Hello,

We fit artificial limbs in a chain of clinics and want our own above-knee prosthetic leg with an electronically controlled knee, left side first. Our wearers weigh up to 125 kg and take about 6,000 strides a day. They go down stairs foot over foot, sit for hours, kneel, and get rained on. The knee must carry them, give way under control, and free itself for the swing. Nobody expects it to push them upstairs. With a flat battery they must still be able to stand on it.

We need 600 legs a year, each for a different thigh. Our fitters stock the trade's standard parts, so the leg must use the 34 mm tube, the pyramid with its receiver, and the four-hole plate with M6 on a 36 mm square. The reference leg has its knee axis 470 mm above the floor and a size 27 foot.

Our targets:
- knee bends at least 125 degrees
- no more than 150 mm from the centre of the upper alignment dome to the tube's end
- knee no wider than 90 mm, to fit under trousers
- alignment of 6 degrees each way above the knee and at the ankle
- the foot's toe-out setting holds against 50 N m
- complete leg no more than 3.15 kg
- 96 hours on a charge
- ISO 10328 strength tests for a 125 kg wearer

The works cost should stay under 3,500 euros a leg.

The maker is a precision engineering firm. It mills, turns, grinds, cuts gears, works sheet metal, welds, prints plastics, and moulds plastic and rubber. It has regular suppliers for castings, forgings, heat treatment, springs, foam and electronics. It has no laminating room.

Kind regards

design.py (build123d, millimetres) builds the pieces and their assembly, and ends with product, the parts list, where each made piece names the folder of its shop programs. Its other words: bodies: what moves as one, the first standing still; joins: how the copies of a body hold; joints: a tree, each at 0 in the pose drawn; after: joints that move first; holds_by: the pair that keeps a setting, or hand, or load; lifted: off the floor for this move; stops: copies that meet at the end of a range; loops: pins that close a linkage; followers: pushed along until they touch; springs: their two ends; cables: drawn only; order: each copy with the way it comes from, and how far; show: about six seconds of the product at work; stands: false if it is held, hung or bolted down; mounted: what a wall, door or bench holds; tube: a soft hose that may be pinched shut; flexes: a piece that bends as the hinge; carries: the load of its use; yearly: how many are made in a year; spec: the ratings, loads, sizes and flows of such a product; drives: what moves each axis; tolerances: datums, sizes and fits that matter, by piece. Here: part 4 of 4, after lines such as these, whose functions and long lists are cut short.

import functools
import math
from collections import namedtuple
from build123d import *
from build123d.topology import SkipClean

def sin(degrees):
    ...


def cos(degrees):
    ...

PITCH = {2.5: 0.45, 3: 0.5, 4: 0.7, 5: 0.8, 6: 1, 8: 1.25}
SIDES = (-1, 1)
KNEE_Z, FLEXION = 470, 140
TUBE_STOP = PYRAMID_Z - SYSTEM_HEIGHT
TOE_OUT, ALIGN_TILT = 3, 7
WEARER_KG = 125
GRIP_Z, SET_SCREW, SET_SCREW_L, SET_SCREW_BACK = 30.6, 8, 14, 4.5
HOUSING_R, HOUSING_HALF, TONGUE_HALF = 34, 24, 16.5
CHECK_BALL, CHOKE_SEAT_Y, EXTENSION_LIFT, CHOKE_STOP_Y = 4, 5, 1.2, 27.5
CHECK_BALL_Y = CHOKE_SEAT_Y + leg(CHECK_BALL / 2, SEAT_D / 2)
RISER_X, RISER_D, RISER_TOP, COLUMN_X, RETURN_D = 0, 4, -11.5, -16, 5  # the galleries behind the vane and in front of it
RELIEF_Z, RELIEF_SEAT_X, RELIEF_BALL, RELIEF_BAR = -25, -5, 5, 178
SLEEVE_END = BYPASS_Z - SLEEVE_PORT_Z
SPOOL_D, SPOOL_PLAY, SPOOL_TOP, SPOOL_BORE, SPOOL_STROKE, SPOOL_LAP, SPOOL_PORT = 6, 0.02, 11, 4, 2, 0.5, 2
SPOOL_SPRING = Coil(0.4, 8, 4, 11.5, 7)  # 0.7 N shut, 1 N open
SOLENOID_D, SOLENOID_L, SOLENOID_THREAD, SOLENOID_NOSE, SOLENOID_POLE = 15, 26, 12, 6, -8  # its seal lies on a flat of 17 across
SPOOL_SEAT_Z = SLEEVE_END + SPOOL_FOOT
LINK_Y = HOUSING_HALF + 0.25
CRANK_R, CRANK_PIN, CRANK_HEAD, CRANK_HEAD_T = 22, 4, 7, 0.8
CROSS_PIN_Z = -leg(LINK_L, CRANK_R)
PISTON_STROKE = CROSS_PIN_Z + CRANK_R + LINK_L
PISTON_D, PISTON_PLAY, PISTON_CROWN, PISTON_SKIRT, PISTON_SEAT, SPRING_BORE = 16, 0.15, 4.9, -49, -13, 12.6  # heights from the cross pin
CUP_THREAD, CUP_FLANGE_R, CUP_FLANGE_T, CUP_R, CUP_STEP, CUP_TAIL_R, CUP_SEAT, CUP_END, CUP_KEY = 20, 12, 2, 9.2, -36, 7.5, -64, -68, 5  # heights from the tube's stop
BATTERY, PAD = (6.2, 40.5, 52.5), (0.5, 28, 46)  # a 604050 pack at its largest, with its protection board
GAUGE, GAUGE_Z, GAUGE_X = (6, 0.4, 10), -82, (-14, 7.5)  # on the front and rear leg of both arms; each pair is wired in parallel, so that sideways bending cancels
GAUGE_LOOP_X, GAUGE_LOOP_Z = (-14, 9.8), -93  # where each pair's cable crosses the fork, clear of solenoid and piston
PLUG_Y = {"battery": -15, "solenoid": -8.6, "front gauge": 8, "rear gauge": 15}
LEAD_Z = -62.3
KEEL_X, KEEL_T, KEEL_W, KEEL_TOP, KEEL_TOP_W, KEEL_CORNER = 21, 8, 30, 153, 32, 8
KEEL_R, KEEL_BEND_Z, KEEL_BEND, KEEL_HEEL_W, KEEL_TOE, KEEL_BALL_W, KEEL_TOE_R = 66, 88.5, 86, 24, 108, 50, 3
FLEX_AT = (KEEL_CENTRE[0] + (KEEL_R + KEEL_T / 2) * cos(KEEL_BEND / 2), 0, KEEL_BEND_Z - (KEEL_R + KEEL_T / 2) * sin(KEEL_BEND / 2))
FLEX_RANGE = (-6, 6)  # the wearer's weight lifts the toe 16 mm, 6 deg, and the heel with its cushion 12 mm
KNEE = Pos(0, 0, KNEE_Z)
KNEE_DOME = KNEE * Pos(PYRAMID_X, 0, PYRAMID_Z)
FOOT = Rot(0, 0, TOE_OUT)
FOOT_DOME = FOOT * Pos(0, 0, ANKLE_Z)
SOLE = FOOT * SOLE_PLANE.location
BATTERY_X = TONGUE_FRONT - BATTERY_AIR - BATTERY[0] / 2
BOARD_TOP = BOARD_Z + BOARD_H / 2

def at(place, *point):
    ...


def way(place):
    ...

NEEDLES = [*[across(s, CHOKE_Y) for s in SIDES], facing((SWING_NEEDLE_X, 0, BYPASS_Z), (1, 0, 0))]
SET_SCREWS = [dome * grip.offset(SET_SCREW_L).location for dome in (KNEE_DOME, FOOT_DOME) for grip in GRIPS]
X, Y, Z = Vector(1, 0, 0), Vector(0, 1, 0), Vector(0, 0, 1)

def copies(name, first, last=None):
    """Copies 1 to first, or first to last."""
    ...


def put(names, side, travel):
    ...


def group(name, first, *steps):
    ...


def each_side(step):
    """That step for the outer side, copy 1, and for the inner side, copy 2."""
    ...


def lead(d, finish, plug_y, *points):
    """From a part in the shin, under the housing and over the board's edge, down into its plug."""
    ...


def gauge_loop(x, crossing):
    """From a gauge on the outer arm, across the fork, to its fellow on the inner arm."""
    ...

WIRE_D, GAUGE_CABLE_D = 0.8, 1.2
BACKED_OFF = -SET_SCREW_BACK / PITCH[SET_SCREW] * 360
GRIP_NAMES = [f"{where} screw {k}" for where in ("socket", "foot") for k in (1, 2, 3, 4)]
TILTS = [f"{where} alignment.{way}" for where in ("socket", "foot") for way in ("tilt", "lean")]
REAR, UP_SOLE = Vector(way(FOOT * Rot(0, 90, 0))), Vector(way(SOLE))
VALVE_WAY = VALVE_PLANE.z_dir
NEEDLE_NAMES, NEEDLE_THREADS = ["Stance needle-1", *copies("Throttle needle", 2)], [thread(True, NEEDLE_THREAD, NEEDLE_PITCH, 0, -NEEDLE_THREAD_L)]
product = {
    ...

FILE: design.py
    # The relief ball lifts against its spring; the needles are set with a screwdriver, and the pinch screw is slackened to turn the tube.
    # Each is listed with the body that carries it
    "bodies": {
        "head": ["Knee head-1", "Pyramid-1", "Pyramid screw-1", *copies("Dowel", 2), *copies("Retainer", 2), *copies("Retainer screw", 8), *copies("Retainer pin", 2), *copies("Crank pin", 2), *copies("Side cap", 2),
                 *copies("Cap screw", 2), "Vane shaft-1", *NEEDLE_NAMES[:2], *copies("Needle O-ring", 2), *copies("Needle stop", 2), "Vane seal-1", "Vane cord-1"],
        "socket": ["Socket frame-1", "Inner socket-1", "Anchor-1", "Floor screw-1", "Floor O-ring-1", "End pad-1", "Valve seat-1", "Suction valve-1", "Socket receiver-1", *copies("Plate screw", 4)],
        **{name: [screw] for name, screw in zip(GRIP_NAMES, copies("Set screw", 8))},
        "shin": ["Housing-1", NEEDLE_NAMES[2], "Needle O-ring-3", "Needle stop-3", "Seal blade-1", "Seal cord-1", *copies("Chamber cap", 2), *copies("Cap O-ring", 2), *copies("Back-up ring", 2), *copies("Hub seal", 2),
                 *copies("Hub O-ring", 2), *copies("Shaft seal", 2), *copies("Needle bearing", 2), *copies("Thrust washer", 2), "Compensator can-1", "Compensator-1", "Snubber-1",
                 *copies("Bumper", 2), "Relief ball-1", "Relief spring-1", *copies("Plug", 2), "Valve sleeve-1", "Spool spring-1", "Solenoid-1", "Shin frame-1", *copies("Frame screw", 6),
                 "Pinch screw-1", "Extension spring-1", "Spring cup-1", *copies("Strain gauge", 4), "Board-1", *copies("Board screw", 6), *copies("Connector 3-pin", 3), "Connector 2-pin-1",
                 "Charging jack-1", "Jack cap-1", "Battery case-1", "Battery pad-1", "Battery-1", "Shin cover-1", *copies("Cover screw", 2), "Rear panel-1", *copies("Panel screw", 2)],
        "check ball": ["Check ball-1"],
        "plunger": ["Solenoid plunger-1"],
        "spool": ["Spool-1"],
        "outer link": ["Link-1", "Link magnet-1"],
        "inner link": ["Link-2"],
        "piston": ["Piston-1", "Cross pin-1", *copies("Clip", 2), "Magnet-1"],
        "tube": ["Tube-1", "Tube receiver-1"],
        "ankle": ["Foot adapter-1", "Pyramid-2", "Ankle screw-1", *copies("Dowel", 3, 4), "Keel spring-1", *copies("Washer", 4), *copies("Keel bolt", 4)],
        "foot": ["Heel spring-1", *copies("Sole bolt", 2), *copies("Washer", 5, 6), *copies("Lock nut", 2), "Heel wedge-1", "Heel cushion-1", "Foot shell-1"],
    },
    # The battery's pad is adhesive on both faces. The screws of cover and panel go in dry, since threadlocker cracks ASA.
    # All other screws but needles, plugs and the knee's cap screws are set in medium threadlocker, and the damper is filled under vacuum.
    "joins": [
        *[[dowel, "Knee head-1", "press"] for dowel in copies("Dowel", 2)],
        *[[f"{pin}-{k}", f"Retainer-{k}", "press"] for pin in ("Retainer pin", "Crank pin") for k in (1, 2)],
        *[[dowel, "Foot adapter-1", "press"] for dowel in copies("Dowel", 3, 4)],
        *[[f"Needle bearing-{k}", f"Chamber cap-{k}", "press"] for k in (1, 2)],
        *[[retainer, "Vane shaft-1", "press"] for retainer in copies("Retainer", 2)],
        ["Valve sleeve-1", "Housing-1", "press"],
        ["Snubber-1", "Compensator can-1", "press"],
        ["Jack cap-1", "Charging jack-1", "press"],
        ["End pad-1", "Floor screw-1", "glue"],
        ["Cross pin-1", "Piston-1", "press"],
        *[[name, "Housing-1", "glue"] for name in ("Compensator can-1", *copies("Bumper", 2))],
        ["Link magnet-1", "Link-1", "glue"],
        *[[gauge, "Shin frame-1", "glue"] for gauge in copies("Strain gauge", 4)],
        *[["Battery pad-1", name, "glue"] for name in ("Battery case-1", "Battery-1")],
        ["Tube-1", "Tube receiver-1", "glue"],
        *[[foam, "Heel spring-1", "glue"] for foam in ("Heel wedge-1", "Heel cushion-1")],
        *[[part, "Board-1", "solder"] for part in (*copies("Connector 3-pin", 3), "Connector 2-pin-1", "Charging jack-1")],
    ],
    "joints": [
        *[{"name": name, "type": "screw", "on": "socket" if k < 4 else "tube", "moves": name, "at": at(place, 0, 0, 0), "axis": [-v for v in way(place)], "pitch": PITCH[SET_SCREW],
           "range": [BACKED_OFF, 0]} for k, (name, place) in enumerate(zip(GRIP_NAMES, SET_SCREWS))],
        # To tilt either alignment, one set screw is run in as the opposite one is backed off; gripped, the square pyramid can't turn about its axis
        {"name": "socket alignment", "type": "ball", "on": "head", "moves": "socket", "at": at(KNEE_DOME, 0, 0, 0), "axis": [0, 0, 1],
         "range": [-ALIGN_TILT, ALIGN_TILT], "after": dict.fromkeys(GRIP_NAMES[:4], BACKED_OFF), "holds_by": ["Set screw-1", "Pyramid-1"]},
        # No motor turns the knee: the hip swings it, the oil brakes it, and the wearer's weight in front of its axis keeps it straight
        {"name": "knee", "type": "hinge", "on": "head", "moves": "shin", "at": at(KNEE, 0, 0, 0), "axis": [0, -1, 0], "range": [0, FLEXION], "holds_by": "load", "lifted": True},
        *[{"name": name, "type": "slide", "on": "shin", "moves": body, "at": at(KNEE, COLUMN_X, 0, SPOOL_SEAT_Z), "axis": [0, 0, 1], "range": [0, SPOOL_STROKE]}
          for name, body in (("valve", "plunger"), ("spool", "spool"))],
        {"name": "extension check", "type": "slide", "on": "head", "moves": "check ball", "at": at(KNEE, 0, CHECK_BALL_Y, 0), "axis": [0, 1, 0], "range": [0, EXTENSION_LIFT], "holds_by": "load"},
        {"name": "piston", "type": "slide", "on": "shin", "moves": "piston", "at": at(KNEE, 0, 0, CROSS_PIN_Z), "axis": [0, 0, -1], "range": [0, PISTON_STROKE]},
        *[{"name": name, "type": "hinge", "on": "head", "moves": name, "at": at(KNEE, CRANK_R, s * LINK_Y, 0), "axis": [0, -1, 0]} for s, name in zip(SIDES, ("outer link", "inner link"))],
        {"name": "toe-out", "type": "hinge", "on": "shin", "moves": "tube", "at": at(KNEE, 0, 0, TUBE_STOP), "axis": [0, 0, 1], "holds_by": ["Shin frame-1", "Tube-1"]},
        {"name": "foot alignment", "type": "ball", "on": "tube", "moves": "ankle", "at": at(FOOT_DOME, 0, 0, 0), "axis": [0, 0, 1],
         "range": [-ALIGN_TILT, ALIGN_TILT], "after": dict.fromkeys(GRIP_NAMES[4:], BACKED_OFF), "holds_by": ["Set screw-5", "Pyramid-2"], "lifted": True},
        # There is no hinge: the keel bends along its curve, and at heel strike the heel spring bends too and squeezes wedge and cushion
        {"name": "foot flexure", "type": "hinge", "on": "ankle", "moves": "foot", "at": at(FOOT, *FLEX_AT), "axis": way(FOOT * Rot(-90, 0, 0)), "range": list(FLEX_RANGE), "flexes": "Keel spring-1", "lifted": True},
    ],
    "stops": [{"joint": "knee", "at": 0, "between": ["Knee head-1", "Bumper-1"]}, {"joint": "knee", "at": FLEXION, "between": ["Knee head-1", "Bumper-2"]},
              *[{"joint": "valve", "at": end, "between": ["Solenoid plunger-1", "Solenoid-1"]} for end in (0, SPOOL_STROKE)]],
    "followers": [{"joint": "spool", "between": ["Spool-1", "Solenoid plunger-1"], "toward": -1}],
    "loops": [{"between": [name, "piston"], "at": at(KNEE, 0, s * LINK_Y, CROSS_PIN_Z), "axis": [0, 1, 0]} for s, name in zip(SIDES, ("outer link", "inner link"))],
    "springs": [{"copy": "Extension spring-1", "from": ["shin", at(KNEE, 0, 0, TUBE_STOP + CUP_SEAT)], "to": ["piston", at(KNEE, 0, 0, CROSS_PIN_Z + PISTON_SEAT)]},
                {"copy": "Spool spring-1", "from": ["shin", at(KNEE, COLUMN_X, 0, SLEEVE_END)], "to": ["spool", at(KNEE, COLUMN_X, 0, SLEEVE_END - SPOOL_SPRING.fitted)]},
                {"copy": "Keel spring-1", "from": ["ankle", at(FOOT, KEEL_X + KEEL_T / 2, 0, KEEL_TOP)], "to": ["foot", at(SOLE, -KEEL_TOE, 0, KEEL_T / 2)]}],
    "drives": [{"joint": "valve", "by": ["Solenoid-1", "Solenoid plunger-1"], "rated": 1.4, "peak": 3, "speed": 250}],
    # Rails: BAT, 3.7 V and 0.76 A from the battery through its lead, J1 and a 1.1 A fuse; +3V3 from the regulator, 1.5 mA for the processor and the inertial sensor; 5 V and 0.26 A from the charging jack to the charger.
    # SENSE, 3.3 V and 26 mA for gauges, amplifiers and the three Hall sensors, is switched on for 2 ms of each 20, and twice a second when the leg lies still.
    # Solenoid: BAT, switched low by the board's transistor, by its lead and J2; 0.74 A for 20 ms to pull in, then pulsed, 0.36 A from the battery to hold.
    # A one-shot switches that transistor on for 0.5 ms at each edge from the program, so a program that hangs gives no current. Without current the spring shuts the bypass, and the knee is stiff.
    # There is no stop button; a tap pattern on heel and toe sets the cycling mode.
    # Strain gauges: SENSE, signal and ground by their leads, J3 and J4, to an amplifier for each pair, which give load and moment. Hall and inertial sensors are on the board.
    # The bypass opens only when the straight shin leans and rolls forward, its moment has passed its peak, and its load has fallen under half the wearer's weight.
    # No lead crosses a joint; each is tacked to the frame with silicone. The board is lacquered, and gauges and mated plugs are sealed in silicone, so rain only runs out at the cover's drain
    "cables": [
        *[lead(WIRE_D, finish, PLUG_Y["battery"] + pin, ((BATTERY_X + BATTERY[0] / 2, pin - 12.5, LEAD_Z), (1, 0, 0)), ((0, pin - 14, LEAD_Z), (1, 0, 0)))
          for pin, finish in ((-1, "red rubber"), (0, "white rubber"), (1, "black rubber"))],
        *[lead(WIRE_D, finish, PLUG_Y["solenoid"] + pin, ((COLUMN_X + SOLENOID_D / 2 * cos(angle), -SOLENOID_D / 2 * sin(angle), LEAD_Z), (cos(angle), -sin(angle), 0)),
               ((-3, PLUG_Y["solenoid"] + pin, LEAD_Z), (1, 0, 0))) for pin, angle, finish in ((-0.5, 50, "red rubber"), (0.5, 40, "blue rubber"))],
        lead(GAUGE_CABLE_D, "grey rubber", PLUG_Y["front gauge"], ((GAUGE_X[0], TONGUE_HALF - 1, GAUGE_Z + GAUGE[2] / 2), (0, 0, 1)), ((-4, 11.5, LEAD_Z), (cos(17), -sin(17), 0))),
        lead(GAUGE_CABLE_D, "grey rubber", PLUG_Y["rear gauge"], ((GAUGE_X[1], TONGUE_HALF - 1, GAUGE_Z + GAUGE[2] / 2), (0, 0, 1)), ((GAUGE_X[1] - 2, TONGUE_HALF - 1, BOARD_TOP + 1), (0, 0, 1))),
        *map(gauge_loop, GAUGE_X, GAUGE_LOOP_X),
    ],
    "order": [
        *[group(f"needle {k}", name, put(f"Needle O-ring-{k}", -Vector(way(place)), 16)) for k, (name, place) in enumerate(zip(NEEDLE_NAMES, NEEDLES), 1)],
        *each_side(lambda k, out: group(f"cap {k}", f"Chamber cap-{k}", put(f"Shaft seal-{k}", out, 20), put(f"Needle bearing-{k}", out, 15), put(f"Back-up ring-{k}", -out, 6),
                                        put(f"Cap O-ring-{k}", -out, 6), put(f"Hub O-ring-{k}", -out, 5), put(f"Hub seal-{k}", -out, 5))),
        group("rotor", "Vane shaft-1", put("Check ball-1", Y, 36), *each_side(lambda k, out: put(f"@needle {k}", out, 36)), *each_side(lambda k, out: put(f"Needle stop-{k}", out, 12)),
              put("Vane cord-1", Z, 20), put("Vane seal-1", Z, 20)),
        group("compensator", "Compensator can-1", put("Compensator-1", Y, 24), put("Snubber-1", Y, 4)),
        # The rotor goes in through a tapered fitting sleeve, which presses the vane's seal and the blade back; the chamber's mouth stays sharp, to seal
        group("damper", "Housing-1", put("Valve sleeve-1", -Z, 30), put("Spool spring-1", -Z, 14), put("Spool-1", -Z, 24), put(["Solenoid-1", "Solenoid plunger-1"], -Z, 8),
              put("Relief ball-1", -X, 32), put("Relief spring-1", -X, 28), put("Plug-1", -X, 12), put("Plug-2", -Z, 12), put("@needle 3", X, 24), put("Needle stop-3", X, 6),
              put("@compensator", -Y, 40), put("Seal cord-1", -Y, 40), put("Seal blade-1", -Y, 40), put("@rotor", -Y, 64),
              *each_side(lambda k, out: put(f"@cap {k}", out, 27)), *each_side(lambda k, out: put(f"Thrust washer-{k}", out, 9)), put("Bumper-1", -X, 8), put("Bumper-2", X, 6)),
        group("link 1", "Link-1", put("Link magnet-1", -Y, 4)),
        group("battery", "Battery case-1", put("Battery pad-1", X, 12), put("Battery-1", X, 12)),
        group("piston", "Piston-1", put("Magnet-1", Z, 18)),
        group("head", "Knee head-1", put(copies("Dowel", 2), Z, 8), put("Pyramid-1", Z, 6), put("Pyramid screw-1", -Z, 95)),
        *each_side(lambda k, out: group(f"retainer {k}", f"Retainer-{k}", put([f"Retainer pin-{k}", f"Crank pin-{k}"], out, 14))),
        group("board", "Board-1", put([*copies("Connector 3-pin", 3), "Connector 2-pin-1", "Charging jack-1"], X, 5)),

        # The links are pinned while the piston still hangs free; its spring and cup come last
        group("knee", "Shin frame-1", *each_side(lambda k, out: put(copies("Strain gauge", 2 * k - 1, 2 * k), -out, 5)), put("@piston", Z, 100), put("Cross pin-1", -Y, 55),
              put("@damper", Z, 65), *each_side(lambda k, out: put(copies("Frame screw", 3 * k - 2, 3 * k), out, 14)),
              put("@link 1", -Y, 6), put("Link-2", Y, 6), put(copies("Clip", 2), -Z, 8), put("@head", Z, 72),
              *each_side(lambda k, out: put(f"@retainer {k}", out, 16)),
              *each_side(lambda k, out: put(copies("Retainer screw", 4 * k - 3, 4 * k), out, 12)),
              *each_side(lambda k, out: put(f"Side cap-{k}", out, 11)), *each_side(lambda k, out: put(f"Cap screw-{k}", out, 10)),
              put("Extension spring-1", -Z, 75), put("Spring cup-1", -Z, 58),
              put("@board", X, 25), put(copies("Board screw", 2), X, 8), put("@battery", -X, 16), put(copies("Board screw", 3, 6), -X, 8),
              put("Shin cover-1", -Z, 190), put(copies("Cover screw", 2), -Z, 10), put("Pinch screw-1", -Y, 40), put("Rear panel-1", X, 40), put(copies("Panel screw", 2), X, 14),
              put("Jack cap-1", X, 10)),
        group("adapter", "Foot adapter-1", put(copies("Dowel", 3, 4), Z, 8), put("Pyramid-2", Z, 6), put("Ankle screw-1", -Z, 80)),
        group("foot", "Keel spring-1", put("@adapter", -REAR, 20), put(copies("Washer", 4), REAR, 5), put(copies("Keel bolt", 4), REAR, 22), put("Heel spring-1", -UP_SOLE, 20),
              put(copies("Sole bolt", 2), -UP_SOLE, 28), put(copies("Washer", 5, 6), UP_SOLE, 14), put(copies("Lock nut", 2), UP_SOLE, 12), put("Heel wedge-1", Vector(way(SOLE * Rot(0, 90, 0))), 40), put("Heel cushion-1", -UP_SOLE, 10), put("Foot shell-1", -Z, 110)),
        group("pylon", "Tube receiver-1", put("Tube-1", Z, 22)),
        group("floor screw", "Floor screw-1", put("Floor O-ring-1", -Z, 9)),
        group("socket", "Socket frame-1", put("Anchor-1", Z, 330), put("Socket receiver-1", -Z, 10), put(copies("Plate screw", 4), -Z, 34), put("Inner socket-1", Z, 330),
              put("@floor screw", Z, 330), put("End pad-1", Z, 330), put("Valve seat-1", -VALVE_WAY, 14), put("Suction valve-1", VALVE_WAY, 14)),
        {"put": ["@socket"]},
        put("@knee", -Z, 18), *[put(screw, Vector(way(place)), 16) for screw, place in zip(copies("Set screw", 4), SET_SCREWS)],
        put("@pylon", -Z, 72),
        put("@foot", -Z, 18), *[put(screw, Vector(way(place)), 16) for screw, place in zip(copies("Set screw", 5, 8), SET_SCREWS[4:])],
    ],
    "show": [
        {"move": {**dict.fromkeys(GRIP_NAMES, BACKED_OFF), **dict.fromkeys(TILTS, 0)}, "seconds": 0.3},  # the prosthetist aligns the leg
        {"move": {**dict.fromkeys(TILTS, ALIGN_TILT / 2), "toe-out": 10}, "seconds": 0.5},
        {"move": {**dict.fromkeys(TILTS, 0), "toe-out": 0}, "seconds": 0.5},
        {"move": dict.fromkeys(GRIP_NAMES, 0), "seconds": 0.3},
        {"move": {"foot flexure": FLEX_RANGE[0], "knee": 15}, "seconds": 0.6},  # heel strike: the knee yields through the stance choke
        {"move": {"foot flexure": FLEX_RANGE[1], "knee": 2, "extension check": EXTENSION_LIFT}, "seconds": 0.8},  # roll-over loads the keel
        {"move": {"valve": SPOOL_STROKE, "extension check": 0}, "seconds": 0.2},
        {"move": {"foot flexure": 0, "knee": 65}, "seconds": 0.7},  # swing
        {"move": {"valve": 0, "knee": 0, "extension check": EXTENSION_LIFT}, "seconds": 0.7},
        {"move": {"valve": SPOOL_STROKE, "extension check": 0}, "seconds": 0.2},
        {"move": {"knee": FLEXION}, "seconds": 1.4},  # kneeling
        {"move": {"valve": 0, "knee": 0, "extension check": EXTENSION_LIFT}, "seconds": 1.2},
    ],
    "carries": [{"on": ["Foot shell-1"], "newtons": round(WEARER_KG * 9.81), "way": [0, 0, 1]}],
    "tolerances": {"together": [["Retainer", "Knee head"]]},
    "stands": False,
    "mounted": ["Inner socket-1"],  # it hangs on the wearer's thigh by suction
    # A charge lasts the rated 96 hours: 6000 strides a day take 205 mAh and the board 98, a mean of 0.05 W. Cycling, with the valve held open, empties it in 4.
    # With the valve shut, oil still creeps through the stance choke
    "spec": {"grams": 3150, "volts": 3.7, "run_hours": 96,
             "loads": [{"in": name, "bar": RELIEF_BAR} for name in ("Housing-1", *copies("Chamber cap", 2))] + [{"joint": "toe-out", "newton_metres": 50}],
             "flows": [{"of": "hydraulic oil", "bar": RELIEF_BAR, "in": at(KNEE, 15, 0, 10), "out": at(KNEE, -12, 0, 19), "open": {"valve": SPOOL_STROKE}, "shut": {"valve": 0}, "bore": 0.6}]},
}
